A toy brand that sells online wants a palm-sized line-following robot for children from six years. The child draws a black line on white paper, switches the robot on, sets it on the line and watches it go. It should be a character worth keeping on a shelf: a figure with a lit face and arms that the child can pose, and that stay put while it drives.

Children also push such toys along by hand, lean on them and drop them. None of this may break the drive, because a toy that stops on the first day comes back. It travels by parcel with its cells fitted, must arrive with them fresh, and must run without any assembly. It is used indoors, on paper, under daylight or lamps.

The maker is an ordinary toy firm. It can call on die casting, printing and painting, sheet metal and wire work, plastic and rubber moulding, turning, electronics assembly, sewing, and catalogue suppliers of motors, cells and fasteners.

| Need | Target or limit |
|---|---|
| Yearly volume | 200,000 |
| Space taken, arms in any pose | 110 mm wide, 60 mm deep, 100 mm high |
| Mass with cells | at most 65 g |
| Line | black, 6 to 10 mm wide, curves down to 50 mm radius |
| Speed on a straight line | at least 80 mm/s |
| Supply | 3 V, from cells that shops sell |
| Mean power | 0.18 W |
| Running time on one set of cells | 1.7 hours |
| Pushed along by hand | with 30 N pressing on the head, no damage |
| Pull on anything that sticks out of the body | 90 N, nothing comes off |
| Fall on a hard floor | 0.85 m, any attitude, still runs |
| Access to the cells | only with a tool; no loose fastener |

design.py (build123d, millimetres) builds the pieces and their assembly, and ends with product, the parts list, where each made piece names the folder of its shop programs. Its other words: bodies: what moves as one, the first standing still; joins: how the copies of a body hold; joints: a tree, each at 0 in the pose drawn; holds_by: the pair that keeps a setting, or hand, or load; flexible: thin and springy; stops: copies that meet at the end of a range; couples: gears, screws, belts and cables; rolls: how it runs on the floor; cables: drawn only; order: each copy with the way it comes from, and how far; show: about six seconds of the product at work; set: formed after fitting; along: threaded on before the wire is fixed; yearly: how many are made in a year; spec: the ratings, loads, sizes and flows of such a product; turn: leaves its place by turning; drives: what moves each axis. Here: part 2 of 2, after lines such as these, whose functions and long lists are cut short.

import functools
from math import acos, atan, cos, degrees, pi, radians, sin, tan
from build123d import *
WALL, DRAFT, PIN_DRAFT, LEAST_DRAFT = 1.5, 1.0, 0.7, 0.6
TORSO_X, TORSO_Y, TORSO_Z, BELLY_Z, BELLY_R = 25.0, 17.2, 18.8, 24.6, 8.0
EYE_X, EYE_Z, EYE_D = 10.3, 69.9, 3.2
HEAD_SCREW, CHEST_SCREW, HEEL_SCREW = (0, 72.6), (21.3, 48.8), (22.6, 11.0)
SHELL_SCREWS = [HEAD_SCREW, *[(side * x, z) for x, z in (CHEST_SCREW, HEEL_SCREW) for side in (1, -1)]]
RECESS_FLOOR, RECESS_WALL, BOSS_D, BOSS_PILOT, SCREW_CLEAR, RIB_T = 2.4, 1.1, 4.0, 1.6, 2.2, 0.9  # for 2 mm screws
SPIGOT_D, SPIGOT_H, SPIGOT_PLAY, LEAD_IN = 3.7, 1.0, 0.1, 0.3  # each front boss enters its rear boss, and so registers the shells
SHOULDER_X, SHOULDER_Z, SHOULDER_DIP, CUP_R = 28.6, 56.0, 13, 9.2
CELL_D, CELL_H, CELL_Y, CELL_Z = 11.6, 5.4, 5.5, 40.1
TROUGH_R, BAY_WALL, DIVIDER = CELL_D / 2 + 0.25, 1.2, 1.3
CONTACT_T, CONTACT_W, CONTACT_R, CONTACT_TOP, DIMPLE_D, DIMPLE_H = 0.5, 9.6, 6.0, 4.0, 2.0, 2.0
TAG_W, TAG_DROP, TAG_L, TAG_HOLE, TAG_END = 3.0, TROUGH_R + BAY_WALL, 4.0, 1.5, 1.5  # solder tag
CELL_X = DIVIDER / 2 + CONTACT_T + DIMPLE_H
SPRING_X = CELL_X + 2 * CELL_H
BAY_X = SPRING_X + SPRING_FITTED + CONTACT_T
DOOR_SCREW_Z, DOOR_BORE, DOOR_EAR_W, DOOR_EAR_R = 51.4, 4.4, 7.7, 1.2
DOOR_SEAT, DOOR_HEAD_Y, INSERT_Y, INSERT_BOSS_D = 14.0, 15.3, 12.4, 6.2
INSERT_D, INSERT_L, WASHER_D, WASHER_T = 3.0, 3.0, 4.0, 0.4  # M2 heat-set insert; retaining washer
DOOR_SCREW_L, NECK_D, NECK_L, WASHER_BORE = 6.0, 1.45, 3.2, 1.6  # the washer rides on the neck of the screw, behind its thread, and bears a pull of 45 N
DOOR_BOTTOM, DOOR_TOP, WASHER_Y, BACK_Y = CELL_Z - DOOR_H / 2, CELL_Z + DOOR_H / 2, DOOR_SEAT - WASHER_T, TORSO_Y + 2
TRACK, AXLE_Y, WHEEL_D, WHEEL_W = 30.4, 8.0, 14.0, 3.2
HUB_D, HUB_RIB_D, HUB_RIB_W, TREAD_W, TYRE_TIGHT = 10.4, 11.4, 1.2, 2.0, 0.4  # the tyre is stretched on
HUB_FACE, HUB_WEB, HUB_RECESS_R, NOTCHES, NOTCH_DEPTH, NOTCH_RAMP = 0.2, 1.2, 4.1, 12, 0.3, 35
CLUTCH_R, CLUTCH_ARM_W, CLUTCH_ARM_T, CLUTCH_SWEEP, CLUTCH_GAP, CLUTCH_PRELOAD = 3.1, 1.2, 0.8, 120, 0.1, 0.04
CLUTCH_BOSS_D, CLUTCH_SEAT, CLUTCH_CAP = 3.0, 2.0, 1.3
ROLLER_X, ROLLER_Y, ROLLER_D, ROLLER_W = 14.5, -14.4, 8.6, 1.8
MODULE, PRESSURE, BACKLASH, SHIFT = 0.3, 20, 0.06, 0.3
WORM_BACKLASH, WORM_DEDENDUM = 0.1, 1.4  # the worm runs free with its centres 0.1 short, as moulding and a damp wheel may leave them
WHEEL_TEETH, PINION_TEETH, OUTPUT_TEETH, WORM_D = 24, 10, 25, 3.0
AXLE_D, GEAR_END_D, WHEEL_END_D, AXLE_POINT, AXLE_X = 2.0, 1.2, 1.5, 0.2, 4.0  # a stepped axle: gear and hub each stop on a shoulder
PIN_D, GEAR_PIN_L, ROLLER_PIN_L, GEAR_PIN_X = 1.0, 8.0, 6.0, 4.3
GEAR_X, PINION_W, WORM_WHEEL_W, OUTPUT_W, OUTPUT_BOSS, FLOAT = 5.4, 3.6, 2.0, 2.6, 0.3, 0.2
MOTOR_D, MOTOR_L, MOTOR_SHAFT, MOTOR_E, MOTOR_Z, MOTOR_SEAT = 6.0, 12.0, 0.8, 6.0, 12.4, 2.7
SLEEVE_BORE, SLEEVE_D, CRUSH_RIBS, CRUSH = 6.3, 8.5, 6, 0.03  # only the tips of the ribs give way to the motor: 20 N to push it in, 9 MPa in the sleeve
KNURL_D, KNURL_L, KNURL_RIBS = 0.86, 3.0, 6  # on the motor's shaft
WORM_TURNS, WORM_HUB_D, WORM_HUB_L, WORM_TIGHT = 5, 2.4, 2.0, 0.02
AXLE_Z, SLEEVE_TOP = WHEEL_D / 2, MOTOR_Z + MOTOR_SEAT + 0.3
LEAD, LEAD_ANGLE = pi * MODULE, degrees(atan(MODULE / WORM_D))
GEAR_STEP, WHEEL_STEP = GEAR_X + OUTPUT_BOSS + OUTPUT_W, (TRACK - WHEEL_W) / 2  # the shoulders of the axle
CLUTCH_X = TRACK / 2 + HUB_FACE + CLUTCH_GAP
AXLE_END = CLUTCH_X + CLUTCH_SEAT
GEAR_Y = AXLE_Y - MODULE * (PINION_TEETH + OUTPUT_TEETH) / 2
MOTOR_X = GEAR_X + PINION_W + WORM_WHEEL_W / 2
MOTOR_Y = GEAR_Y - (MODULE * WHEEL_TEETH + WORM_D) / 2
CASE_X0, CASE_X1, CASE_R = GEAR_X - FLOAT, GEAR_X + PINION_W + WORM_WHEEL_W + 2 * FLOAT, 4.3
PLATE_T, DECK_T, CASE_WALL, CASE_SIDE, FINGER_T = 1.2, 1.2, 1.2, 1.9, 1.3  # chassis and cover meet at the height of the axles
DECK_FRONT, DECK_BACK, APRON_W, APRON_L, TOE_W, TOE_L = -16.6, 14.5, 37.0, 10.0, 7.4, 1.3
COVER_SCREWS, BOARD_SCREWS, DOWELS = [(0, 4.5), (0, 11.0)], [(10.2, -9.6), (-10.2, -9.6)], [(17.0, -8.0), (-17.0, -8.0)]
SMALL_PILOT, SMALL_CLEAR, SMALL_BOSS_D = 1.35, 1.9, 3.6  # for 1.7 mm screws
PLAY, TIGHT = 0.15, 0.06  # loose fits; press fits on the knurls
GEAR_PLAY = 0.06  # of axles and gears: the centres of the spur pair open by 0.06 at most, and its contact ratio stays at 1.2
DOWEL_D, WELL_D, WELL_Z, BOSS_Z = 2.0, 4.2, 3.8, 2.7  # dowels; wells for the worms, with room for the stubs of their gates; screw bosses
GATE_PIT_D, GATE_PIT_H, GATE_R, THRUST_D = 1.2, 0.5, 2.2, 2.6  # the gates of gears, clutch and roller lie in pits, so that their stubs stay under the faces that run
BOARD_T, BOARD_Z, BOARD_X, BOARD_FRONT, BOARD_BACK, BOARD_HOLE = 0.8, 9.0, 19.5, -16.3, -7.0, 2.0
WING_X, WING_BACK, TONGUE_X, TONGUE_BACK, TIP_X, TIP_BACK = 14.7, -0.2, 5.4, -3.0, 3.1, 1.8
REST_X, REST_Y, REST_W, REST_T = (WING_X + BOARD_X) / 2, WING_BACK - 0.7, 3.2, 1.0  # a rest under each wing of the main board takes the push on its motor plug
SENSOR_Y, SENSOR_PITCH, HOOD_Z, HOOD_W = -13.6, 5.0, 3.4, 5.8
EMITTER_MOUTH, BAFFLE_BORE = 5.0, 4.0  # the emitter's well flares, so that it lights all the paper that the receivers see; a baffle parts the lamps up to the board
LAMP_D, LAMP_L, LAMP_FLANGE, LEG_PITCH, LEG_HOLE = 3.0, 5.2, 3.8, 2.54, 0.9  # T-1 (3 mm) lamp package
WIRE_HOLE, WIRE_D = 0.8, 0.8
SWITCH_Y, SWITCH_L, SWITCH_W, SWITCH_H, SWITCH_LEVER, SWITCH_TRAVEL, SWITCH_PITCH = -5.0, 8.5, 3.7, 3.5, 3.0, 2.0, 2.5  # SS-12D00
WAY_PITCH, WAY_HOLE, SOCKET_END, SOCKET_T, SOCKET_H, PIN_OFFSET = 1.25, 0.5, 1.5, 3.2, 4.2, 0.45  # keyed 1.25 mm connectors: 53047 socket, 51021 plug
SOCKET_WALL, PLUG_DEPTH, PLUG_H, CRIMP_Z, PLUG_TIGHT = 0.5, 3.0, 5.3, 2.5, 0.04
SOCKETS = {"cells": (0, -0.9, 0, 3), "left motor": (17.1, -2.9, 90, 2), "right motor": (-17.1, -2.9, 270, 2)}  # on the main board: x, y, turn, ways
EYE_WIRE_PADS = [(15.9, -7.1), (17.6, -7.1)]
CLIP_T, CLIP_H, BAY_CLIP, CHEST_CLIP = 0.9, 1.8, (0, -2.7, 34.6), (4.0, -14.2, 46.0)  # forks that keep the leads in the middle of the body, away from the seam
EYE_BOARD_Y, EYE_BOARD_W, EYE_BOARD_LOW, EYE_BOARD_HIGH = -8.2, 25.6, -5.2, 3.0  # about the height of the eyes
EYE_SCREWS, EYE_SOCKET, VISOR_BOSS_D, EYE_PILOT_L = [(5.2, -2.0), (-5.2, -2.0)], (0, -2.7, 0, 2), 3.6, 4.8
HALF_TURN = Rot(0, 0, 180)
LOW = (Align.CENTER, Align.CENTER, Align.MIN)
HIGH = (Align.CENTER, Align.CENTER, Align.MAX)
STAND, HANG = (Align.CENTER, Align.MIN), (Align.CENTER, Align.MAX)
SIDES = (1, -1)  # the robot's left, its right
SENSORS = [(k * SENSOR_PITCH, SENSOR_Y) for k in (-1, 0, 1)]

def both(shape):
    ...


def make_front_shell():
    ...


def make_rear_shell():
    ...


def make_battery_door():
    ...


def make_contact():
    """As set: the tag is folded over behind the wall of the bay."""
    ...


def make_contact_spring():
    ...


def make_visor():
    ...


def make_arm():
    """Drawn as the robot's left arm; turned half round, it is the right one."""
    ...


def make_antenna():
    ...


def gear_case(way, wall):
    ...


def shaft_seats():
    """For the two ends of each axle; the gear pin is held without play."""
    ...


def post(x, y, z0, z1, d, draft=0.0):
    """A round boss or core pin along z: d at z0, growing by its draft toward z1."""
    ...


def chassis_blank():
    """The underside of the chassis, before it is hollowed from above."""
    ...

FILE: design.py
def make_chassis():
    with BuildPart() as chassis:
        add(chassis_blank())
        add(both(gear_case(-1, 0)), mode=Mode.SUBTRACT)
        add([post(side * MOTOR_X, MOTOR_Y, WELL_Z, AXLE_Z, WELL_D) for side in SIDES], mode=Mode.SUBTRACT)
        add(shaft_seats(), mode=Mode.SUBTRACT)
        for side in SIDES:
            with Locations((side * (TRACK / 2 + 0.05), AXLE_Y, AXLE_Z)):
                Box(WHEEL_W + 0.5, WHEEL_D + 1.2, 4, mode=Mode.SUBTRACT)
            with Locations((side * AXLE_END, AXLE_Y, AXLE_Z)):  # the end of this notch keeps the axle from wandering out
                Box(2 * (CLUTCH_CAP + FLOAT), CLUTCH_BOSS_D + 0.6, 4, mode=Mode.SUBTRACT)
            with BuildSketch(Plane.XY.offset(AXLE_Z)):
                with Locations((side * ROLLER_X, ROLLER_Y - 1)):
                    Rectangle(ROLLER_W + 0.5, ROLLER_D + 2.6)
            extrude(amount=-6, taper=LEAST_DRAFT, mode=Mode.SUBTRACT)
            with BuildSketch(Plane.XY.offset(AXLE_Z)):
                with Locations((side * ROLLER_X, ROLLER_Y)):
                    Rectangle(ROLLER_PIN_L + 0.3, FINGER_T + 0.15)
            extrude(amount=ROLLER_D / 2 + 0.3 - AXLE_Z, taper=LEAST_DRAFT, mode=Mode.SUBTRACT)
            with Locations((side * ROLLER_X, ROLLER_Y, ROLLER_D / 2)):
                Box(ROLLER_PIN_L + 0.2, PIN_D + 0.06, PIN_D, mode=Mode.SUBTRACT)
        add([post(x, y, HOOD_Z, AXLE_Z, LAMP_D + 0.2, LEAST_DRAFT) for x, y in SENSORS], mode=Mode.SUBTRACT)
        add([post(x, y, BOSS_Z, AXLE_Z, SMALL_PILOT) for x, y in COVER_SCREWS + BOARD_SCREWS], mode=Mode.SUBTRACT)
        add([post(x, y, AXLE_Z - PLATE_T, AXLE_Z, DOWEL_D) for x, y in DOWELS], mode=Mode.SUBTRACT)
        with Locations((0, SWITCH_Y, BOARD_Z - SWITCH_H - PLAY)):
            Box(SWITCH_L + 0.4, SWITCH_W + 0.4, 4, align=LOW, mode=Mode.SUBTRACT)
            Box(SWITCH_TRAVEL + 3, 2.5, 4, mode=Mode.SUBTRACT)
        with BuildSketch(Plane.XY.offset(BOARD_Z)):  # rests under the sockets for the motors
            with Locations(*[(side * REST_X, REST_Y) for side in SIDES]):
                Rectangle(REST_W, REST_T)
        extrude(amount=AXLE_Z - BOARD_Z, taper=-DRAFT)
    return chassis.part


def motor_seat():
    """A loose bore with a lead-in; crush ribs, ramped at their upper ends, centre and grip the can."""
    tip, seat = MOTOR_D / 2 - CRUSH, MOTOR_Z + MOTOR_SEAT
    with BuildPart() as form:
        with BuildSketch(Plane.XY.offset(MOTOR_Z)):
            Circle(SLEEVE_BORE / 2)
            with PolarLocations(tip, CRUSH_RIBS, 30):
                Polygon((0, -0.03), (0.4, -0.43), (0.4, 0.43), (0, 0.03), align=None, mode=Mode.SUBTRACT)
        extrude(amount=SLEEVE_TOP - MOTOR_Z)
        add(post(0, 0, seat - 0.4, SLEEVE_TOP + 0.1, 2 * tip - 0.1, 30))
    return form.part


def cover_blank():
    """The top of the gearbox cover, before it is hollowed from below."""
    with BuildPart() as form:
        with BuildSketch(Plane.XY.offset(AXLE_Z)) as deck:
            with Locations((0, DECK_FRONT)):
                Rectangle(2 * (CASE_X1 + CASE_SIDE), DECK_BACK - DECK_FRONT, align=STAND)
                Rectangle(APRON_W, APRON_L, align=STAND)
            fillet(deck.vertices(), 1.0)
            with Locations(*[(side * ROLLER_X, DECK_FRONT - TOE_L) for side in SIDES]):  # toes, under the ribs of the front shell
                RectangleRounded(TOE_W, 3 * TOE_L, 0.5, align=STAND)
        extrude(amount=DECK_T, taper=DRAFT)
        add(both(gear_case(1, CASE_WALL)))
        add([post(side * MOTOR_X, MOTOR_Y, SLEEVE_TOP, AXLE_Z, SLEEVE_D, DRAFT) for side in SIDES])
        add([post(x, y, BOARD_Z, AXLE_Z, 4.3) for x, y in BOARD_SCREWS])
        with BuildSketch(Plane.XY.offset(AXLE_Z + DECK_T)):  # baffle round the line sensors
            with Locations((0, SENSOR_Y)):
                SlotCenterToCenter(2 * SENSOR_PITCH, HOOD_W)
            with Locations((0, TIP_BACK - 0.5)):  # rest under the socket for the cells
                Rectangle(2 * TIP_X - 2, 1.0)
        extrude(amount=BOARD_Z - AXLE_Z - DECK_T)
        add([Pos(side * MOTOR_X, MOTOR_Y) * motor_seat() for side in SIDES], mode=Mode.SUBTRACT)
    return form.part


def make_gearbox_cover():
    with BuildPart() as cover:
        add(cover_blank())
        add(both(gear_case(1, 0)), mode=Mode.SUBTRACT)
        add([post(side * MOTOR_X, MOTOR_Y, MOTOR_Z + 0.5, AXLE_Z - 1, WELL_D - 0.1, PIN_DRAFT) for side in SIDES], mode=Mode.SUBTRACT)
        add(shaft_seats(), mode=Mode.SUBTRACT)
        for side in SIDES:  # fingers hold the roller pins down
            with BuildSketch(Plane.XY.offset(AXLE_Z)):
                with Locations((side * ROLLER_X, ROLLER_Y)):
                    Rectangle(ROLLER_PIN_L, FINGER_T)
            extrude(amount=(ROLLER_D + PIN_D) / 2 - AXLE_Z, taper=LEAST_DRAFT)
            with BuildSketch(Plane.XY.offset(ROLLER_D / 2)):
                with Locations((side * ROLLER_X, ROLLER_Y)):
                    Rectangle(ROLLER_W + 0.7, ROLLER_D - 1.2)
            extrude(amount=BOARD_Z - ROLLER_D / 2, taper=LEAST_DRAFT, mode=Mode.SUBTRACT)
        for x, y in DOWELS:
            add([post(x, y, AXLE_Z - 1.0, AXLE_Z, DOWEL_D - PLAY), post(x, y, AXLE_Z - 1.4, AXLE_Z - 1.0, DOWEL_D - PLAY - 0.8, 45)])
        add([post(x, y, AXLE_Z, BOARD_Z, BAFFLE_BORE) for x, y in SENSORS], mode=Mode.SUBTRACT)
        add([post(x, y, AXLE_Z, BOARD_Z, SMALL_CLEAR) for x, y in COVER_SCREWS + BOARD_SCREWS], mode=Mode.SUBTRACT)
        with Locations((0, SWITCH_Y, AXLE_Z)):
            Box(SWITCH_L + 0.4, SWITCH_W + 0.4, 4, mode=Mode.SUBTRACT)
        with Locations((0, (SWITCH_Y + SOCKETS["cells"][1]) / 2, AXLE_Z)):  # it runs on under the legs of the socket
            Box(3 * WAY_PITCH + 0.5, SOCKETS["cells"][1] - SWITCH_Y + 0.5, 4, mode=Mode.SUBTRACT)
    return cover.part


# ---------------------------------------------------------------- gears and wheels
def gear_outline(teeth, shift=0.0, gap_first=False, backlash=BACKLASH, dedendum=1.25):
    """Involute teeth, thinned for backlash; a tooth or a gap lies on +x."""
    angle, pitch_r = radians(PRESSURE), MODULE * teeth / 2
    base, tip, root = pitch_r * cos(angle), pitch_r + MODULE * (1 + shift), pitch_r - MODULE * (dedendum - shift)
    tip -= 0.03 if shift > 0 else 0  # keeps a land on the pinion's teeth
    involute = lambda a: tan(a) - a
    half = lambda r: (LEAD / 2 + 2 * shift * MODULE * tan(angle) - backlash / 2) / (2 * pitch_r) + involute(angle) - involute(acos(min(base / r, 1)))
    at = lambda r, a: (r * cos(a), r * sin(a))
    low, step = max(base, root + 0.05), 2 * pi / teeth
    edges = []
    for k in range(teeth):
        mid = (k + 0.5 * gap_first) * step
        for way in (-1, 1):
            edges.append(Edge.make_line(at(root, mid + way * half(low)), at(low, mid + way * half(low))))
            edges.append(Edge.make_three_point_arc(*(at(r, mid + way * half(r)) for r in (low, (low + tip) / 2, tip))))
        edges.append(Edge.make_three_point_arc(*(at(tip, mid + way * half(tip)) for way in (-1, 0, 1))))
        edges.append(Edge.make_three_point_arc(at(root, mid + half(low)), at(root, mid + step / 2), at(root, mid + step - half(low))))
    return Face(Wire(edges))


def bore(d, z0, z1, lead=0.25):
    """A through bore on the z axis with a lead-in at each end."""
    return [post(0, 0, z0, z1, d), post(0, 0, z0 + lead, z0, d, 45), post(0, 0, z1 - lead, z1, d, 45)]


def gate_pit(x, face):
    """The pit for a pin gate, sunk below the running face at z = face."""
    return post(x, 0, face - GATE_PIT_H, face, GATE_PIT_D, 5)


def worm_bore():
    """A blind seat with a lead-in; the motor's shaft stops on its floor, which leaves the worm 0.5 clear of the bush."""
    top, d = WORM_TURNS * LEAD / 2 + WORM_HUB_L, MOTOR_SHAFT - WORM_TIGHT
    return post(0, 0, MOTOR_Z - MOTOR_E - AXLE_Z, top, d) + post(0, 0, top - 0.2, top, d, 45)


def make_worm():
    """Single start, right-handed; z = 0 is the middle of the thread."""
    r, angle = WORM_D / 2, radians(PRESSURE)
    tip, root, length = r + MODULE, r - WORM_DEDENDUM * MODULE, WORM_TURNS * LEAD
    half = lambda q: 2 * pi * (LEAD / 4 - WORM_BACKLASH / 4 - (q - r) * tan(angle)) / LEAD
    at = lambda q, a: (q * cos(a), q * sin(a))
    with BuildSketch(Plane.XY.offset(-length / 2)) as section:
        with BuildLine():
            ThreePointArc(at(tip, -half(tip)), (tip, 0), at(tip, half(tip)))
            ThreePointArc(at(root, half(root)), (-root, 0), at(root, -half(root)))
            for way in (1, -1):
                Spline(*[at(q, way * half(q)) for q in (root + (tip - root) * k / 6 for k in range(7))])
        make_face()
    turn = Solid.extrude_linear_with_rotation(section.sketch.face(), (0, 0, -length / 2), (0, 0, LEAD), 360)
    with BuildPart() as worm:
        add([Pos(0, 0, k * LEAD) * turn for k in range(WORM_TURNS)])
        add(post(0, 0, length / 2, length / 2 + WORM_HUB_L, WORM_HUB_D))
        add(worm_bore(), mode=Mode.SUBTRACT)
    return worm.part


def make_compound_gear():
    """A straight pinion, and a wheel whose teeth slant right-handed at the worm's lead angle."""
    twist = degrees(WORM_WHEEL_W * tan(radians(LEAD_ANGLE)) / (MODULE * WHEEL_TEETH / 2))
    outline = Location((0, 0, PINION_W), -twist / 2) * gear_outline(WHEEL_TEETH, gap_first=True, backlash=WORM_BACKLASH, dedendum=WORM_DEDENDUM)
    with BuildPart() as gear:
        extrude(gear_outline(PINION_TEETH, SHIFT), amount=PINION_W, dir=(0, 0, 1))
        add(Solid.extrude_linear_with_rotation(outline, (0, 0, PINION_W), (0, 0, WORM_WHEEL_W), twist))
        add(post(0, 0, PINION_W, PINION_W + WORM_WHEEL_W + FLOAT, THRUST_D))
        add(gate_pit(GATE_R, PINION_W + WORM_WHEEL_W + FLOAT), mode=Mode.SUBTRACT)
        add(bore(PIN_D + GEAR_PLAY, 0, PINION_W + WORM_WHEEL_W + FLOAT, 0.15), mode=Mode.SUBTRACT)
    return gear.part


def make_output_gear():
    with BuildPart() as gear:
        extrude(Pos(0, 0, OUTPUT_BOSS) * gear_outline(OUTPUT_TEETH, -SHIFT, gap_first=True), amount=OUTPUT_W, dir=(0, 0, 1))
        Cylinder(1.8, 1, align=LOW)
        add(gate_pit(GATE_R, OUTPUT_BOSS + OUTPUT_W), mode=Mode.SUBTRACT)
        add(bore(GEAR_END_D - TIGHT, 0, OUTPUT_BOSS + OUTPUT_W, 0.2), mode=Mode.SUBTRACT)
    return gear.part


def pin(d, length, lead):
    with BuildPart() as form:
        Cylinder(d / 2, length, align=LOW)
        chamfer(form.edges().filter_by(GeomType.CIRCLE), lead)
    return form.part


def axle_profile():
    """Radius and height, from the gear's end to the wheel's."""
    gear, middle, wheel, corner = GEAR_END_D / 2, AXLE_D / 2, WHEEL_END_D / 2, 0.1
    low, high, end = GEAR_STEP - AXLE_X, WHEEL_STEP - AXLE_X, AXLE_END - AXLE_X
    return [(0, 0), (gear - AXLE_POINT, 0), (gear, AXLE_POINT), (gear, low - corner), (gear + corner, low), (middle, low),
            (middle, high), (wheel + corner, high), (wheel, high + corner), (wheel, end - AXLE_POINT), (wheel - AXLE_POINT, end), (0, end)]


def make_axle():
    """Knurled under the output gear and under the clutch; drawn plain"""
    with BuildPart() as axle:
        with BuildSketch(Plane.XZ):
            Polygon(*axle_profile(), align=None)
        revolve(axis=Axis.Z)
    return axle.part


def detent(tip, top, length):
    """A radial wedge on +x, at the radius of the clutch's arms; it points down to tip."""
    half = 0.05 + (top - tip) / tan(radians(NOTCH_RAMP))
    with BuildPart() as form:
        with BuildSketch(Plane.YZ.offset(CLUTCH_R)):
            Polygon((-0.05, tip), (0.05, tip), (half, top), (-half, top), align=None)
        extrude(amount=length / 2, both=True)
    return form.part


def make_wheel_hub():
    """It turns on the axle only while the clutch slips; z = 0 is the middle of the tread."""
    w, r, rib_w, back = WHEEL_W / 2, HUB_D / 2, HUB_RIB_W / 2, HUB_FACE - HUB_WEB
    inside = [(0, -w), (1.8, -w), (1.9, back), (HUB_RECESS_R, back), (HUB_RECESS_R + 0.1, 0.1 - w)]
    rim = [(r, 0.1 - w), (r, -rib_w), (HUB_RIB_D / 2, -rib_w), (HUB_RIB_D / 2, rib_w), (r, rib_w), (r, w - 0.1)]
    outside = [(HUB_RECESS_R + 0.1, w - 0.1), (HUB_RECESS_R, HUB_FACE), (0, HUB_FACE)]
    notch = detent(HUB_FACE - NOTCH_DEPTH, HUB_FACE, CLUTCH_ARM_W + 0.3)
    with BuildPart() as hub:
        with BuildSketch(Plane.XZ):
            Polygon(*inside, *rim, *outside, align=None)
        revolve(axis=Axis.Z)
        add(bore(WHEEL_END_D + GEAR_PLAY, -w, HUB_FACE, 0.1), mode=Mode.SUBTRACT)
        with PolarLocations(0, NOTCHES):
            add(notch, mode=Mode.SUBTRACT)
    return hub.part


def make_clutch():
    """A cap that is pressed on until the axle meets its floor, and two curved spring arms, each with a tooth for the hub's notches."""
    tooth = detent(-CLUTCH_GAP - NOTCH_DEPTH - CLUTCH_PRELOAD, 0, CLUTCH_ARM_W - 0.2)
    with BuildPart() as clutch:
        with BuildSketch():
            for start in (0, 180):
                with BuildLine(mode=Mode.PRIVATE) as arm:
                    CenterArc((0, 0), CLUTCH_R, start - 12, CLUTCH_SWEEP + 12)
                SlotArc(arm.edge(), CLUTCH_ARM_W)
            SlotCenterToCenter(2 * CLUTCH_R - 0.5, CLUTCH_ARM_W + 0.4, rotation=CLUTCH_SWEEP)
        extrude(amount=CLUTCH_ARM_T)
        with PolarLocations(0, 2):
            add(tooth)
        add(post(0, 0, CLUTCH_SEAT + CLUTCH_CAP, 0, CLUTCH_BOSS_D, LEAST_DRAFT))
        chamfer(clutch.faces().sort_by(Axis.Z)[-1].edges(), 2 * LEAD_IN)
        add(gate_pit(0, CLUTCH_SEAT + CLUTCH_CAP), mode=Mode.SUBTRACT)
        add([post(0, 0, 0, CLUTCH_SEAT, WHEEL_END_D - TIGHT), post(0, 0, 0.2, 0, WHEEL_END_D - TIGHT, 45)], mode=Mode.SUBTRACT)
    return clutch.part


def make_tyre():
    w, r, rib_w = WHEEL_W / 2 - 0.15, (HUB_D - TYRE_TIGHT) / 2, HUB_RIB_W / 2
    face = [((HUB_RIB_D - TYRE_TIGHT) / 2, rib_w), (r, rib_w), (r, w), (WHEEL_D / 2 - 0.7, w), (WHEEL_D / 2, TREAD_W / 2)]
    with BuildPart() as tyre:
        with BuildSketch(Plane.XZ):
            Polygon(*[(x, -z) for x, z in face], *face[::-1], align=None)
        revolve(axis=Axis.Z)
    return tyre.part


def make_roller():
    with BuildPart() as roller:
        Cylinder(ROLLER_D / 2, ROLLER_W)
        fillet(roller.edges().filter_by(GeomType.CIRCLE), 0.45)
        add(gate_pit(GATE_R, ROLLER_W / 2), mode=Mode.SUBTRACT)
        add(bore(PIN_D + PLAY, -ROLLER_W / 2, ROLLER_W / 2), mode=Mode.SUBTRACT)
    return roller.part


# ---------------------------------------------------------------- boards
def socket_pins(x, y, turn, ways):
    """The row of legs of a connector whose middle is at x, y; pin 1 first."""
    return [tuple((Location((x, y), turn) * Pos((k - (ways - 1) / 2) * WAY_PITCH, -PIN_OFFSET)).position)[:2] for k in range(ways)]


def main_board_outline():
    with BuildSketch() as outline:
        half = [(BOARD_X, BOARD_FRONT), (BOARD_X, WING_BACK), (WING_X, WING_BACK), (WING_X, BOARD_BACK), (TONGUE_X, BOARD_BACK), (TONGUE_X, TONGUE_BACK), (TIP_X, TONGUE_BACK), (TIP_X, TIP_BACK)]
        Polygon(*half, *[(-x, y) for x, y in half[::-1]], align=None)
        fillet(outline.vertices(), 1.0)
    return outline.sketch


def make_main_board():
    with BuildPart() as board:
        extrude(main_board_outline(), amount=BOARD_T, dir=(0, 0, 1))
        with Locations(*BOARD_SCREWS):
            Hole(BOARD_HOLE / 2)
        with Locations(*[(x + side * LEG_PITCH / 2, y) for x, y in SENSORS for side in SIDES], *[(k * SWITCH_PITCH, SWITCH_Y) for k in (-1, 0, 1)]):
            Hole(LEG_HOLE / 2)
        with Locations(*EYE_WIRE_PADS):
            Hole(WIRE_HOLE / 2)
        with Locations(*[leg for socket in SOCKETS.values() for leg in socket_pins(*socket)]):
            Hole(WAY_HOLE / 2)
    return board.part


def eye_board_outline():
    with BuildSketch() as outline:
        with Locations((0, (EYE_BOARD_LOW + EYE_BOARD_HIGH) / 2)):
            RectangleRounded(EYE_BOARD_W, EYE_BOARD_HIGH - EYE_BOARD_LOW, 2.0)
        with Locations((0, HEAD_SCREW[1] - EYE_Z)):
            Circle(BOSS_D / 2 + 0.5, mode=Mode.SUBTRACT)
    return outline.sketch


def make_eye_board():
    with BuildPart() as board:
        extrude(eye_board_outline(), amount=BOARD_T, dir=(0, 0, 1))
        with Locations(*EYE_SCREWS):
            Hole(BOARD_HOLE / 2)
        with Locations(*[(side * EYE_X, way * LEG_PITCH / 2) for side in SIDES for way in SIDES]):
            Hole(LEG_HOLE / 2)
        with Locations(*socket_pins(*EYE_SOCKET)):
            Hole(WAY_HOLE / 2)
    return board.part

# ---------------------------------------------------------------- bought parts
def make_lamp(nose=1.4):
    """T-1 (3 mm) package of the LEDs and phototransistors, its legs clipped; nose is the radius at its tip."""
    with BuildPart() as lamp:
        Cylinder(LAMP_D / 2, LAMP_L, align=LOW)
        fillet(lamp.edges().sort_by(Axis.Z)[-1], nose)
        Cylinder(LAMP_FLANGE / 2, 1.0, align=LOW)
        with Locations((LEG_PITCH / 2, 0), (-LEG_PITCH / 2, 0)):
            Box(0.5, 0.5, 1.8, align=HIGH)
    return lamp.part


def plug_outline(ways, tight=0.0):
    """With the rib that keys it; its ends grip the socket."""
    with BuildSketch() as outline:
        Rectangle((ways - 1) * WAY_PITCH + 2 * (SOCKET_END - SOCKET_WALL) + tight, SOCKET_T - 2 * SOCKET_WALL)
        Rectangle((ways - 1) * WAY_PITCH, SOCKET_T / 2, align=STAND)
    return outline.sketch


def make_socket(ways):
    """Upright header of 1.25 mm pitch, its legs clipped; its contacts are left out"""
    with BuildPart() as socket:
        Box((ways - 1) * WAY_PITCH + 2 * SOCKET_END, SOCKET_T, SOCKET_H, align=LOW)
        extrude(Pos(0, 0, SOCKET_H) * plug_outline(ways), amount=-PLUG_DEPTH, mode=Mode.SUBTRACT)
        with Locations(*socket_pins(0, 0, 0, ways)):
            Box(0.3, 0.3, 1.6, align=HIGH)
    return socket.part


def make_plug(ways):
    """Crimp housing for that header, as it sits in it; each wire runs down a cavity to its terminal."""
    with BuildPart() as plug:
        extrude(Pos(0, 0, PLUG_H) * plug_outline(ways, PLUG_TIGHT), amount=SOCKET_H - PLUG_DEPTH - PLUG_H)
        chamfer(plug.faces().sort_by(Axis.Z)[0].edges(), 0.2)
        with Locations((0, 0, PLUG_H)):
            Box((ways - 1) * WAY_PITCH + 2 * SOCKET_END, SOCKET_T - 2 * SOCKET_WALL, 0.8, align=HIGH)
            with GridLocations(WAY_PITCH, 0, ways, 1):
                Box(WIRE_D + 0.1, WIRE_D + 0.3, PLUG_H - CRIMP_Z, align=HIGH, mode=Mode.SUBTRACT)
    return plug.part


def make_switch_body():
    with BuildPart() as body:
        Box(SWITCH_L, SWITCH_W, SWITCH_H, align=LOW)
        with Locations((0, 0, SWITCH_H)):
            Box(SWITCH_TRAVEL + 2.1, 1.7, 2, mode=Mode.SUBTRACT)
        with Locations(*[(k * SWITCH_PITCH, 0) for k in (-1, 0, 1)]):
            Box(0.6, 0.4, 1.8, align=HIGH)
    return body.part


def make_switch_lever():
    with BuildPart() as lever:
        with Locations((-SWITCH_TRAVEL / 2, 0, SWITCH_H - 0.95)):
            Box(2.0, 1.5, SWITCH_LEVER + 0.95, align=LOW)
    return lever.part


def make_motor_can():
    with BuildPart() as can:
        Cylinder(MOTOR_D / 2, MOTOR_L, align=HIGH)
        fillet(can.edges().sort_by(Axis.Z)[-1], 0.4)
        Cylinder(1.1, 0.5, align=LOW)
        with Locations((0, 0, -MOTOR_L)):
            Cylinder(MOTOR_D / 2 - 0.5, 0.8, mode=Mode.SUBTRACT)
        with Locations((0, 0, 0.5)):
            Hole(MOTOR_SHAFT / 2 + 0.03, MOTOR_L - 1.5)
    return can.part


def make_motor_shaft():
    with BuildPart() as shaft:
        with Locations((0, 0, MOTOR_E)):
            Cylinder(MOTOR_SHAFT / 2, MOTOR_E + MOTOR_L - 3, align=HIGH)
        chamfer(shaft.edges().group_by(Axis.Z)[-1], 0.1)
        with Locations((0, 0, MOTOR_E - 0.4)):
            for k in range(KNURL_RIBS // 2):
                Box(KNURL_D, 0.08, KNURL_L, rotation=(0, 0, 360 * k / KNURL_RIBS), align=HIGH)
    return shaft.part


def make_cell():
    """IEC LR44; the minus cap lies at z = 0."""
    with BuildPart() as cell:
        with Locations((0, 0, 0.4)):
            Cylinder(CELL_D / 2, CELL_H - 0.4, align=LOW)
        fillet(cell.edges().filter_by(GeomType.CIRCLE), 0.5)
        Cylinder(4.4, 1, align=LOW)
    return cell.part


def make_screw(d, length, head_d, head_h, point):
    with BuildPart() as screw:
        Cylinder(head_d / 2, head_h, align=LOW)
        fillet(screw.edges().sort_by(Axis.Z)[-1], 0.45 * head_h)
        add([post(0, 0, point - length, 0, d), post(0, 0, -length, point - length, 0.2 * d if point > 1 else d - 2 * point, degrees(0.4636) if point > 1 else 45)])
        with BuildSketch(Plane.XY.offset(head_h)):
            Rectangle(1.1 * d, 0.28 * d)
            Rectangle(0.28 * d, 1.1 * d)
        extrude(amount=-0.6 * head_h, mode=Mode.SUBTRACT)
    return screw.part


def make_door_screw():
    """Captive pan-head screw: the head of ISO 7045 M2, a neck, and a short thread."""
    with BuildPart() as screw:
        add(make_screw(2, DOOR_SCREW_L, 4.0, 1.6, 0.24))
        Cylinder(1.5, NECK_L, align=HIGH, mode=Mode.SUBTRACT)
        Cylinder(NECK_D / 2, NECK_L, align=HIGH)
    return screw.part


def make_insert():
    """Its knurl is drawn plain"""
    with BuildPart() as insert:
        Cylinder(INSERT_D / 2, INSERT_L, align=HIGH)
        Hole(1.0)
    return insert.part


def make_retaining_washer():
    with BuildPart() as washer:
        Cylinder(WASHER_D / 2, WASHER_T, align=LOW)
        Hole(WASHER_BORE / 2)
    return washer.part


# ---------------------------------------------------------------- places
def on_shaft(side, x, y, z=AXLE_Z):
    """On a crosswise shaft: z points outward, x to the front."""
    return Location(Plane((side * x, y, z), x_dir=(0, -1, 0), z_dir=(side, 0, 0)))


def in_bay(x, way):
    """On the axis of the cells: z points along way, y to the back."""
    return Location(Plane((x, CELL_Y, CELL_Z), x_dir=(0, 0, -way), z_dir=(way, 0, 0)))


def from_behind(x, y, z):
    return Location(Plane((x, y, z), x_dir=(-1, 0, 0), z_dir=(0, 1, 0)))


def on_board(x, y, turn, _ways):
    return Location((x, y, BOARD_T), turn)


def face_down(x, y, z):
    return Location((x, y, z), (180, 0, 0))


MAIN_BOARD, EYE_BOARD = Pos(0, 0, BOARD_Z), from_behind(0, EYE_BOARD_Y, EYE_Z)
CONNECTORS = {**{name: MAIN_BOARD * on_board(*socket) for name, socket in SOCKETS.items()}, "eyes": EYE_BOARD * on_board(*EYE_SOCKET)}
TWO_WAY = ("left motor", "right motor", "eyes")

if __name__ == "__main__":
    arm, antenna, lamp, cell, contact, spring = make_arm(), make_antenna(), make_lamp(), make_cell(), make_contact(), make_contact_spring()
    can, shaft, worm, compound, output = make_motor_can(), make_motor_shaft(), make_worm(), make_compound_gear(), make_output_gear()
    axle, hub, clutch, tyre, roller = make_axle(), make_wheel_hub(), make_clutch(), make_tyre(), make_roller()
    socket, plug = make_socket(2), make_plug(2)
    gear_pin, roller_pin = pin(PIN_D, GEAR_PIN_L, 0.1), pin(PIN_D, ROLLER_PIN_L, 0.1)
    shell_screw, cover_screw = make_screw(2, 6, 3.8, 1.66, 1.6), make_screw(1.7, 5, 3.2, 1.41, 1.36)
    board_screw, eye_screw = make_screw(1.7, 7, 3.2, 1.41, 1.36), cover_screw
    assembly = Compound(children=[
        Location() * make_front_shell(),  # Front shell-1
        Location() * make_rear_shell(),  # Rear shell-1
        *[from_behind(x, RECESS_FLOOR, z) * shell_screw for x, z in SHELL_SCREWS],  # Shell screw
        Location() * make_visor(),  # Visor-1
        EYE_BOARD * make_eye_board(),  # Eye board-1
        *[Location((side * EYE_X, EYE_BOARD_Y, EYE_Z), (90, 0, 90)) * lamp for side in SIDES],  # Eye LED
        *[from_behind(x, EYE_BOARD_Y + BOARD_T, EYE_Z + z) * eye_screw for x, z in EYE_SCREWS],  # Eye board screw
        *[turn * antenna for turn in (Location(), HALF_TURN)],  # Antenna
        *[turn * arm for turn in (Location(), HALF_TURN)],  # Arm
        *[in_bay(side * x, side * way) * contact for x, way in ((DIVIDER / 2, 1), (BAY_X, -1)) for side in SIDES],  # Contact
        *[in_bay(side * SPRING_X, side) * spring for side in SIDES],  # Contact spring
        *[in_bay(side * (CELL_X + k * CELL_H), side) * cell for side in SIDES for k in (0, 1)],  # Cell
        Location() * make_battery_door(),  # Battery door-1
        from_behind(0, DOOR_HEAD_Y, DOOR_SCREW_Z) * make_door_screw(),  # Door screw-1
        from_behind(0, WASHER_Y, DOOR_SCREW_Z) * make_retaining_washer(),  # Retaining washer-1
        from_behind(0, INSERT_Y, DOOR_SCREW_Z) * make_insert(),  # Door insert-1
        Location() * make_chassis(),  # Chassis-1
        Location() * make_gearbox_cover(),  # Gearbox cover-1
        *[Pos(x, y, AXLE_Z + DECK_T) * cover_screw for x, y in COVER_SCREWS],  # Cover screw
        *[face_down(side * MOTOR_X, MOTOR_Y, MOTOR_Z) * can for side in SIDES],  # Motor can
        *[face_down(side * MOTOR_X, MOTOR_Y, MOTOR_Z) * shaft for side in SIDES],  # Motor shaft
        *[Location((side * MOTOR_X, MOTOR_Y, AXLE_Z), (0, 0, 90 + 180 * WORM_TURNS)) * worm for side in SIDES],  # Worm
        *[on_shaft(side, GEAR_PIN_X, GEAR_Y) * gear_pin for side in SIDES],  # Gear pin
        *[on_shaft(side, GEAR_X, GEAR_Y) * compound for side in SIDES],  # Compound gear
        *[on_shaft(side, AXLE_X, AXLE_Y) * axle for side in SIDES],  # Axle
        *[on_shaft(side, GEAR_X, AXLE_Y) * output for side in SIDES],  # Output gear
        *[on_shaft(side, TRACK / 2, AXLE_Y) * hub for side in SIDES],  # Wheel hub
        *[on_shaft(side, CLUTCH_X, AXLE_Y) * clutch for side in SIDES],  # Clutch
        *[on_shaft(side, TRACK / 2, AXLE_Y) * tyre for side in SIDES],  # Tyre
        *[on_shaft(side, ROLLER_X - ROLLER_PIN_L / 2, ROLLER_Y, ROLLER_D / 2) * roller_pin for side in SIDES],  # Roller pin
        *[on_shaft(side, ROLLER_X, ROLLER_Y, ROLLER_D / 2) * roller for side in SIDES],  # Roller
        MAIN_BOARD * make_main_board(),  # Main board-1
        *[Pos(x, y, BOARD_Z + BOARD_T) * board_screw for x, y in BOARD_SCREWS],  # Main board screw
        face_down(0, SENSOR_Y, BOARD_Z) * make_lamp(0.2),  # Infrared emitter-1
        *[face_down(side * SENSOR_PITCH, SENSOR_Y, BOARD_Z) * lamp for side in SIDES],  # Phototransistor
        face_down(0, SWITCH_Y, BOARD_Z) * make_switch_body(),  # Switch body-1
        face_down(0, SWITCH_Y, BOARD_Z) * make_switch_lever(),  # Switch lever-1
        *[CONNECTORS[name] * socket for name in TWO_WAY],  # Two-way socket
        *[CONNECTORS[name] * plug for name in TWO_WAY],  # Two-way plug
        CONNECTORS["cells"] * make_socket(3),  # Three-way socket-1
        CONNECTORS["cells"] * make_plug(3),  # Three-way plug-1
    ])

# ---------------------------------------------------------------- the product
RED, BLACK, GREY = "#d61f2a plastic", "black plastic", "#2b2b2f plastic"
MOTOR = "coreless motor 6 x 12, knurled shaft 0.8 x 6, 3 V, 10500 rpm at 8 mA, stall 0.16 mN m at 75 mA, clockwise at the shaft end with red on plus"
SWITCH = "miniature slide switch SS-12D00-G3, 50 V 0.5 A"
HANDS = [("left", 1, 1), ("right", 2, -1)]  # name, number of the copy, side
UP, DOWN, BACK, FRONT = [0, 0, 1], [0, 0, -1], [0, 1, 0], [0, -1, 0]
DIP = radians(SHOULDER_DIP)
TAG_Y, TAG_INNER, TAG_OUTER = CELL_Y - TAG_DROP - CONTACT_T - WIRE_D / 2, DIVIDER / 2 + TAG_L - TAG_END, BAY_X - TAG_L + TAG_END


def wire(colour, *points):
    return {"d": WIRE_D, "finish": colour + " plastic", "through": [["body", list(at), list(way)] for at, way in points]}


def in_plug(name, k):
    """Where wire k is crimped in its plug."""
    ways = 2 if name in TWO_WAY else 3
    return tuple((CONNECTORS[name] * Pos((k - (ways - 1) / 2) * WAY_PITCH, 0, CRIMP_Z)).position)


def motor_lead(name, side, k):
    """From the back of the motor, over and down the leg to its plug."""
    x, y, z = in_plug(name + " motor", k)
    start, top, loop = (side * MOTOR_X, MOTOR_Y + side * (2.4 * k - 1.2)), MOTOR_Z + MOTOR_L, (abs(x) - MOTOR_X) / 2
    crest = (side * (MOTOR_X + loop), (start[1] + y) / 2, top + loop)
    return wire(("blue", "red")[k], ((*start, top - 0.4), UP), (crest, (side, 0, 0)), ((x, y, top - 0.4), DOWN), ((x, y, z), DOWN))


def eye_lead(k):
    """From the main board up the left leg, through the clip in the chest, and in a loop under the head's screw to its plug."""
    (x0, y0), (x, y, z), clip = EYE_WIRE_PADS[k], in_plug("eyes", 1 - k), (CHEST_CLIP[0] + (k - 0.5) * WIRE_D, *CHEST_CLIP[1:])
    leg = [((x0, y0, BOARD_Z + BOARD_T), UP), ((x0, y0, 15), UP), ((x0 - 1, y0 + 1.3, 22), UP), ((x0 - 3.5, -9, 33), (-0.6, -0.4, 1))]
    chest = [((*clip[:2], clip[2] - 2), UP), ((*clip[:2], clip[2] + 2), UP), ((x + 1, -4.5, 58), (-0.2, 1, 1))]
    return wire(("yellow", "white")[k], *leg, *chest, ((x, y + 5.8, z - 2.7), UP), ((x, y + 2.8, z), FRONT), ((x, y, z), FRONT))


def cell_lead(colour, k, *start):
    """Through the clip on the bay, then in a fold in the belly: it is plugged in with the rear shell 30 mm off, and can't reach the seam."""
    (x, y, z), clip, bend = in_plug("cells", k), (BAY_CLIP[0] + (k - 1) * WIRE_D, *BAY_CLIP[1:]), 2.7
    upper, lower, reach = clip[2] - 1 - bend, clip[2] - 1 - 3 * bend, -10.5
    fold = [((x, clip[1] - bend, upper), FRONT), ((x, reach, upper), FRONT), ((x, reach - bend, upper - bend), DOWN), ((x, reach, lower), BACK), ((x, y - bend, lower), BACK)]
    return wire(colour, *start, ((*clip[:2], clip[2] + 1), DOWN), ((*clip[:2], clip[2] - 1), DOWN), *fold, ((x, y, lower - bend), DOWN), ((x, y, z), DOWN))


def plus_lead(side):
    inward = (-side, 0, 0)
    return cell_lead("red", 1 + side, ((side * TAG_OUTER, TAG_Y, CELL_Z), inward), ((side * 3.6, BAY_CLIP[1], CELL_Z - 1.9), inward))


def drive_train(name, n, side):
    out, back = [side, 0, 0], [-side, 0, 0]
    return [
        {"group": f"{name} train", "steps": [
            {"put": [f"Axle-{n}"]},
            {"put": [f"Output gear-{n}"], "from": back, "travel": 6},
            {"put": [f"Wheel hub-{n}"], "from": out, "travel": 6},
            {"put": [f"Clutch-{n}"], "from": out, "travel": 5},
            {"put": [f"Tyre-{n}"], "from": out, "travel": 7},
            {"group": f"{name} gear", "steps": [{"put": [f"Gear pin-{n}"]}, {"put": [f"Compound gear-{n}"], "from": out, "travel": 8}]},
            {"put": [f"@{name} gear"], "from": FRONT, "travel": 8},
        ]},
        {"group": f"{name} roller", "steps": [{"put": [f"Roller pin-{n}"]}, {"put": [f"Roller-{n}"], "from": out, "travel": 6}]},
        {"put": [f"@{name} train", f"@{name} roller"], "from": UP, "travel": 15},
    ]


def motor_unit(name, n, side):
    return [
        {"group": f"{name} motor", "steps": [{"put": [f"Motor can-{n}", f"Motor shaft-{n}"]}, {"put": [f"Worm-{n}"], "from": DOWN, "travel": 8}]},
        {"put": [f"@{name} motor"], "from": UP, "travel": 16, "lead": LEAD, "at": [side * MOTOR_X, MOTOR_Y, AXLE_Z]},  # the motor goes straight in, and its worm turns the gears
    ]


def copies(name, count):
    return [f"{name}-{k + 1}" for k in range(count)]


product = {
    "name": "Tracerbot line-following toy robot",
    "yearly": 200000,
    "pieces": {
        "Front shell": {"folder": "front_shell", "material": "ABS", "finish": RED},
        "Rear shell": {"folder": "rear_shell", "material": "ABS", "finish": RED},
        "Battery door": {"folder": "battery_door", "material": "ABS", "finish": RED},
        "Visor": {"folder": "visor", "material": "ABS", "finish": "#060608 plastic"},
        # arms and antennae are of a hard TPE: 90 Shore A, modulus 20 MPa, strength 15 MPa; a pull of 90 N puts 8.4 MPa on an antenna's stem
        "Arm": {"folder": "arm", "material": "TPE", "finish": GREY},
        "Antenna": {"folder": "antenna", "material": "TPE", "finish": GREY},
        "Chassis": {"folder": "chassis", "material": "ABS", "finish": BLACK},
        "Gearbox cover": {"folder": "gearbox_cover", "material": "ABS", "finish": BLACK},
        "Worm": {"folder": "worm", "material": "acetal (POM)", "finish": "white plastic"},
        "Compound gear": {"folder": "compound_gear", "material": "PA6", "finish": "#e8e0c8 plastic"},
        "Output gear": {"folder": "output_gear", "material": "acetal (POM)", "finish": "white plastic"},
        "Axle": {"folder": "axle", "material": "cold-heading steel C10C", "finish": "nickel"},
        "Wheel hub": {"folder": "wheel_hub", "material": "PA6", "finish": BLACK},
        "Clutch": {"folder": "clutch", "material": "acetal (POM)", "finish": BLACK},
        "Tyre": {"folder": "tyre", "material": "rubber NR", "finish": "black rubber"},
        "Roller": {"folder": "roller", "material": "acetal (POM)", "finish": BLACK},
        "Contact": {"folder": "contact", "material": "steel DC01", "finish": "nickel", "set": True},
        "Contact spring": {"folder": "contact_spring", "material": "spring steel", "finish": "nickel"},
        "Main board": {"folder": "main_board", "material": "FR4", "finish": "green"},
        "Eye board": {"folder": "eye_board", "material": "FR4", "finish": "green"},
        "Motor can": {"bought": MOTOR, "material": "steel, nickel plated", "finish": "nickel", "grams": 1.33},
        "Motor shaft": {"bought": MOTOR, "material": "stainless steel", "finish": "steel", "grams": 0.07},
        "Switch body": {"bought": SWITCH, "material": "zinc steel", "finish": "zinc steel", "grams": 0.24},
        "Switch lever": {"bought": SWITCH, "material": "pom", "finish": BLACK, "grams": 0.04},
        "Eye LED": {"bought": "green LED 3 mm, 2 V 3 mA", "material": "epoxy", "finish": "#8fe0b8 plastic", "grams": 0.1},
        "Infrared emitter": {"bought": "infrared LED 3 mm, flat top, 940 nm, half angle 45 deg, 3 mW/sr at 1.2 V 20 mA", "material": "epoxy", "finish": "clear", "grams": 0.1},
        "Phototransistor": {"bought": "phototransistor 3 mm with daylight filter, SFH 309 FA-4 (one group, 1.6 to 3.2 mA)", "material": "epoxy", "finish": BLACK, "grams": 0.1},
        "Two-way socket": {"bought": "keyed board header 1.25 mm, 2 ways, upright, 53047-0210, 1 A", "material": "nylon", "finish": "white plastic", "grams": 0.06},
        "Two-way plug": {"bought": "keyed crimp plug 1.25 mm, 2 ways, 51021-0200, 1 A", "material": "nylon", "finish": "white plastic", "grams": 0.04},
        "Three-way socket": {"bought": "keyed board header 1.25 mm, 3 ways, upright, 53047-0310, 1 A", "material": "nylon", "finish": "white plastic", "grams": 0.08},
        "Three-way plug": {"bought": "keyed crimp plug 1.25 mm, 3 ways, 51021-0300, 1 A", "material": "nylon", "finish": "white plastic", "grams": 0.05},
        "Cell": {"bought": "alkaline button cell LR44, 1.5 V 120 mAh", "material": "steel, nickel plated", "finish": "nickel", "grams": 1.95},
        "Gear pin": {"bought": "ISO2338 1x8"},
        "Roller pin": {"bought": "ISO2338 1x6"},
        "Shell screw": {"bought": "TAPPING 2x6"},
        "Cover screw": {"bought": "TAPPING 1.7x5"},
        "Main board screw": {"bought": "TAPPING 1.7x7"},
        "Eye board screw": {"bought": "TAPPING 1.7x5"},
        "Door screw": {"bought": "captive pan-head screw M2 x 6, cross recess, neck 1.45 x 3.2", "material": "zinc steel", "finish": "zinc steel", "grams": 0.22,
                       "threads": [{"male": True, "d": 2, "pitch": 0.4, "from": [0, 0, -NECK_L], "to": [0, 0, -DOOR_SCREW_L]}]},
        "Door insert": {"bought": "INSERT M2x3"},
        "Retaining washer": {"bought": "nylon retaining washer for M2 screws, 1.6 x 4 x 0.4", "material": "nylon", "finish": "white plastic", "grams": 0.005, "flexible": True},
    },
    "bodies": {
        "body": ["Front shell-1", "Rear shell-1", "Chassis-1"],
        **{f"{name} wheel": [f"Axle-{n}", f"Output gear-{n}", f"Clutch-{n}", f"Wheel hub-{n}", f"Tyre-{n}"] for name, n, _ in HANDS},
        **{f"{name} gear": [f"Compound gear-{n}"] for name, n, _ in HANDS},
        **{f"{name} rotor": [f"Motor shaft-{n}", f"Worm-{n}"] for name, n, _ in HANDS},
        **{f"{name} roller": [f"Roller-{n}"] for name, n, _ in HANDS},
        **{f"{name} arm": [f"Arm-{n}"] for name, n, _ in HANDS},
        "switch": ["Switch lever-1"],
    },
    "joins": [
        *[[f"{a}-{n}", f"{b}-{n}", "press"] for a, b in (("Worm", "Motor shaft"), ("Output gear", "Axle"), ("Clutch", "Axle")) for n in (1, 2)],  # each on a knurl; the tyres hold by their own stretch
        *[[can, "Gearbox cover-1", "press"] for can in copies("Motor can", 2)],  # on crush ribs
        ["Door insert-1", "Rear shell-1", "press"],  # it is pressed in hot, and the plastic flows into its knurl
        *[[contact, "Rear shell-1", "stake"] for contact in copies("Contact", 4)],  # the tag is folded over, not upset
        *[[f"Contact spring-{n}", f"Contact-{n + 2}", "solder"] for n in (1, 2)],
        *[[part, "Eye board-1", "solder"] for part in (*copies("Eye LED", 2), "Two-way socket-3")],
        *[[part, "Main board-1", "solder"] for part in ("Infrared emitter-1", *copies("Phototransistor", 2), "Switch body-1", *copies("Two-way socket", 2), "Three-way socket-1")],
        *[[f"{kind} plug-{n}", f"{kind} socket-{n}", "press"] for kind, count in (("Two-way", 3), ("Three-way", 1)) for n in range(1, count + 1)],  # by their friction locks
    ],
    "joints": [
        *[{"name": f"{name} wheel", "type": "hinge", "on": "body", "moves": f"{name} wheel", "at": [side * TRACK / 2, AXLE_Y, AXLE_Z], "axis": [1, 0, 0]} for name, _, side in HANDS],
        *[{"name": f"{name} gear", "type": "hinge", "on": "body", "moves": f"{name} gear", "at": [side * MOTOR_X, GEAR_Y, AXLE_Z], "axis": [1, 0, 0]} for name, _, side in HANDS],
        *[{"name": f"{name} rotor", "type": "hinge", "on": "body", "moves": f"{name} rotor", "at": [side * MOTOR_X, MOTOR_Y, MOTOR_Z], "axis": UP} for name, _, side in HANDS],
        *[{"name": f"{name} roller", "type": "hinge", "on": "body", "moves": f"{name} roller", "at": [side * ROLLER_X, ROLLER_Y, ROLLER_D / 2], "axis": [1, 0, 0]} for name, _, side in HANDS],
        # the arms turn all round; plus lifts them forward
        *[{"name": f"{name} shoulder", "type": "hinge", "on": "body", "moves": f"{name} arm", "at": [side * SHOULDER_X, 0, SHOULDER_Z], "axis": [-cos(DIP), 0, side * sin(DIP)], "holds_by": [f"Arm-{n}", "Rear shell-1"]} for name, n, side in HANDS],
        {"name": "switch", "type": "slide", "on": "body", "moves": "switch", "at": [0, SWITCH_Y, BOARD_Z - SWITCH_H], "axis": [1, 0, 0], "range": [0, SWITCH_TRAVEL], "holds_by": ["Switch lever-1", "Switch body-1"]},
    ],
    "stops": [{"joint": "switch", "at": at, "between": ["Switch lever-1", "Switch body-1"]} for at in (0, SWITCH_TRAVEL)],
    "couples": [
        *[{"follows": f"{name} gear", "drive": f"{name} wheel", "ratio": -OUTPUT_TEETH / PINION_TEETH, "between": [f"Compound gear-{n}", f"Output gear-{n}"]} for name, n, _ in HANDS],
        *[{"follows": f"{name} rotor", "drive": f"{name} gear", "ratio": WHEEL_TEETH, "between": [f"Worm-{n}", f"Compound gear-{n}"]} for name, n, _ in HANDS],
    ],
    # The cells give a stalled motor 56 mA: 0.115 mN m x 60 x 0.3 (worm and spur pair) = 2 mN m. A tight turn asks 0.35.
    # Following a line it turns at about 7,500 rpm, and the wheel at 750 degrees a second.
    "drives": [{"joint": f"{name} wheel", "by": [f"Motor can-{n}", f"Motor shaft-{n}"], "rated": 0.0006, "peak": 0.002, "speed": 750, "brake": False} for name, n, _ in HANDS],
    "rolls": {"along": FRONT, "wheels": [[f"{name} {kind}", f"{piece}-{n}"] for kind, piece in (("wheel", "Tyre"), ("roller", "Roller")) for name, n, _ in HANDS]},
    # Supply: the motor rail, from two pairs of LR44 cells, 3 V (2.6 V under load), 60 mA on average, 125 mA with both motors stalled.
    #   Plus: each spring, its red lead, the three-way plug J1, and a Schottky diode, D4 or D5. The diodes block reversed
    #     cells and keep one pair from charging the other. Then the 200 mA resettable fuse F1 and the slide switch SW1,
    #     which is the only stop and cuts both drives.
    #   Minus: dimples at the divider, black link, black lead, the middle way of J1.
    #   Controller's rail: from the motor rail by Schottky diode D6 into 100 uF, 0.7 mA. It is topped up in a pause of the motors every 5 ms,
    #     and holds 2.0 V (U1 needs 1.8) while half-used cells sag to 1.7 V under two stalled motors.
    #   Left motor: MOSFET Q1 (DMG3414U, 4 A) with flyback diode, plug J2, its own red and blue leads. Right motor: Q2, J3, likewise.
    #     On both, blue is crimped in way 1 (plus) and red in way 2: the right-handed worms drive forward when they turn anticlockwise, seen from the shaft end.
    #   Line sensors, on the main board, lit and dark.
    #   Eyes: lit from the motor rail at J4, yellow and white leads up the left leg to a plug on the eye board, 330 ohms each, 5 mA in all.
    #   All wires are 30 AWG stranded, soldered at one end before their unit is built in, and plugged at the other (1 A a way).
    #   There is no brake, encoder or fan.
    "cables": [
        *[plus_lead(side) for side in SIDES],
        wire("black", ((TAG_INNER, TAG_Y, CELL_Z + 0.4), (-1, 0, 0)), ((-TAG_INNER, TAG_Y, CELL_Z + 0.4), (-1, 0, 0))),
        cell_lead("black", 1, ((-TAG_INNER, TAG_Y, CELL_Z - 0.4), (1, 0, 0))),
        *[eye_lead(k) for k in (0, 1)],
        *[motor_lead(name, side, k) for name, _, side in HANDS for k in (0, 1)],
    ],
    "order": [
        {"group": "drive unit", "steps": [
            {"put": ["Chassis-1"]},
            *[step for hand in HANDS for step in drive_train(*hand)],
            {"put": ["Gearbox cover-1"], "from": UP, "travel": 15},
            {"put": copies("Cover screw", 2), "from": UP, "travel": 20},
            *[step for hand in HANDS for step in motor_unit(*hand)],
            {"group": "main board", "steps": [
                {"put": ["Main board-1"]},
                {"put": ["Infrared emitter-1", *copies("Phototransistor", 2)], "from": DOWN, "travel": 5},
                {"put": ["Switch body-1", "Switch lever-1"], "from": DOWN, "travel": 5},
                {"put": [*copies("Two-way socket", 2), "Three-way socket-1"], "from": UP, "travel": 5},
            ]},
            {"put": ["@main board"], "from": UP, "travel": 25},
            {"put": copies("Main board screw", 2), "from": UP, "travel": 20},
            {"put": copies("Two-way plug", 2), "from": UP, "travel": 5},
        ]},
        {"group": "back", "steps": [
            {"put": ["Rear shell-1"]},
            {"put": ["Door insert-1"], "from": FRONT, "travel": 18},
            *[step for n, side in ((1, 1), (2, -1)) for step in (
                {"group": f"spring contact {n}", "steps": [{"put": [f"Contact-{n + 2}"]}, {"put": [f"Contact spring-{n}"], "from": [-side, 0, 0], "travel": 5}]},
                {"put": [f"@spring contact {n}"], "from": BACK, "travel": 25},
            )],
            {"put": copies("Contact", 2), "from": BACK, "travel": 25},
        ]},
        {"group": "eyes", "steps": [{"put": ["Eye board-1"]}, {"put": copies("Eye LED", 2), "from": FRONT, "travel": 5}, {"put": ["Two-way socket-3"], "from": BACK, "travel": 5}]},
        {"put": ["Front shell-1"]},
        {"put": ["Visor-1"], "from": FRONT, "travel": 15},
        {"put": ["@eyes"], "from": BACK, "travel": 18},
        {"put": copies("Eye board screw", 2), "from": BACK, "travel": 15},
        {"put": ["@drive unit"], "from": BACK, "travel": 25},
        {"put": [*copies("Arm", 2), *copies("Antenna", 2)], "from": BACK, "travel": 12},
        {"put": ["Two-way plug-3"], "from": BACK, "travel": 8},
        {"put": ["Three-way plug-1"], "path": [[0, 0, 4], [0, 12, 0]]},
        {"put": ["@back"], "from": BACK, "travel": 25},
        {"put": copies("Shell screw", 5), "from": BACK, "travel": 28},
        *[{"put": [f"Cell-{n}", f"Cell-{n + 2}"], "from": BACK, "travel": 20} for n in (1, 2)],
        # the screw's thread is driven through the washer this once; from then on both stay on the door
        {"put": ["Retaining washer-1"], "from": BACK, "travel": 6},
        {"put": ["Battery door-1"], "turn": {"at": [0, TORSO_Y - 0.4, DOOR_BOTTOM], "axis": [1, 0, 0], "angle": -20}, "path": [[0, 0.7, 2], [0, 14, 0]]},
        {"put": ["Door screw-1"], "from": BACK, "travel": 10},
    ],
    "show": [
        {"move": {"switch": SWITCH_TRAVEL}, "seconds": 0.3},
        {"light": True, "seconds": 0.2},
        {"move": {"roll": 108}, "seconds": 1.2, "steady": True},
        {"move": {"roll": 234, "left shoulder": 180, "right shoulder": 75}, "seconds": 1.4, "steady": True},
        {"move": {"roll": 342, "left shoulder": 75, "right shoulder": 180}, "seconds": 1.2, "steady": True},
        {"move": {"roll": 468, "left shoulder": 0, "right shoulder": 0}, "seconds": 1.4, "steady": True},
    ],
    "spec": {"size": [81, 44, 87], "grams": 52.5, "volts": 3, "watts": 0.18, "run_hours": 1.7},
}
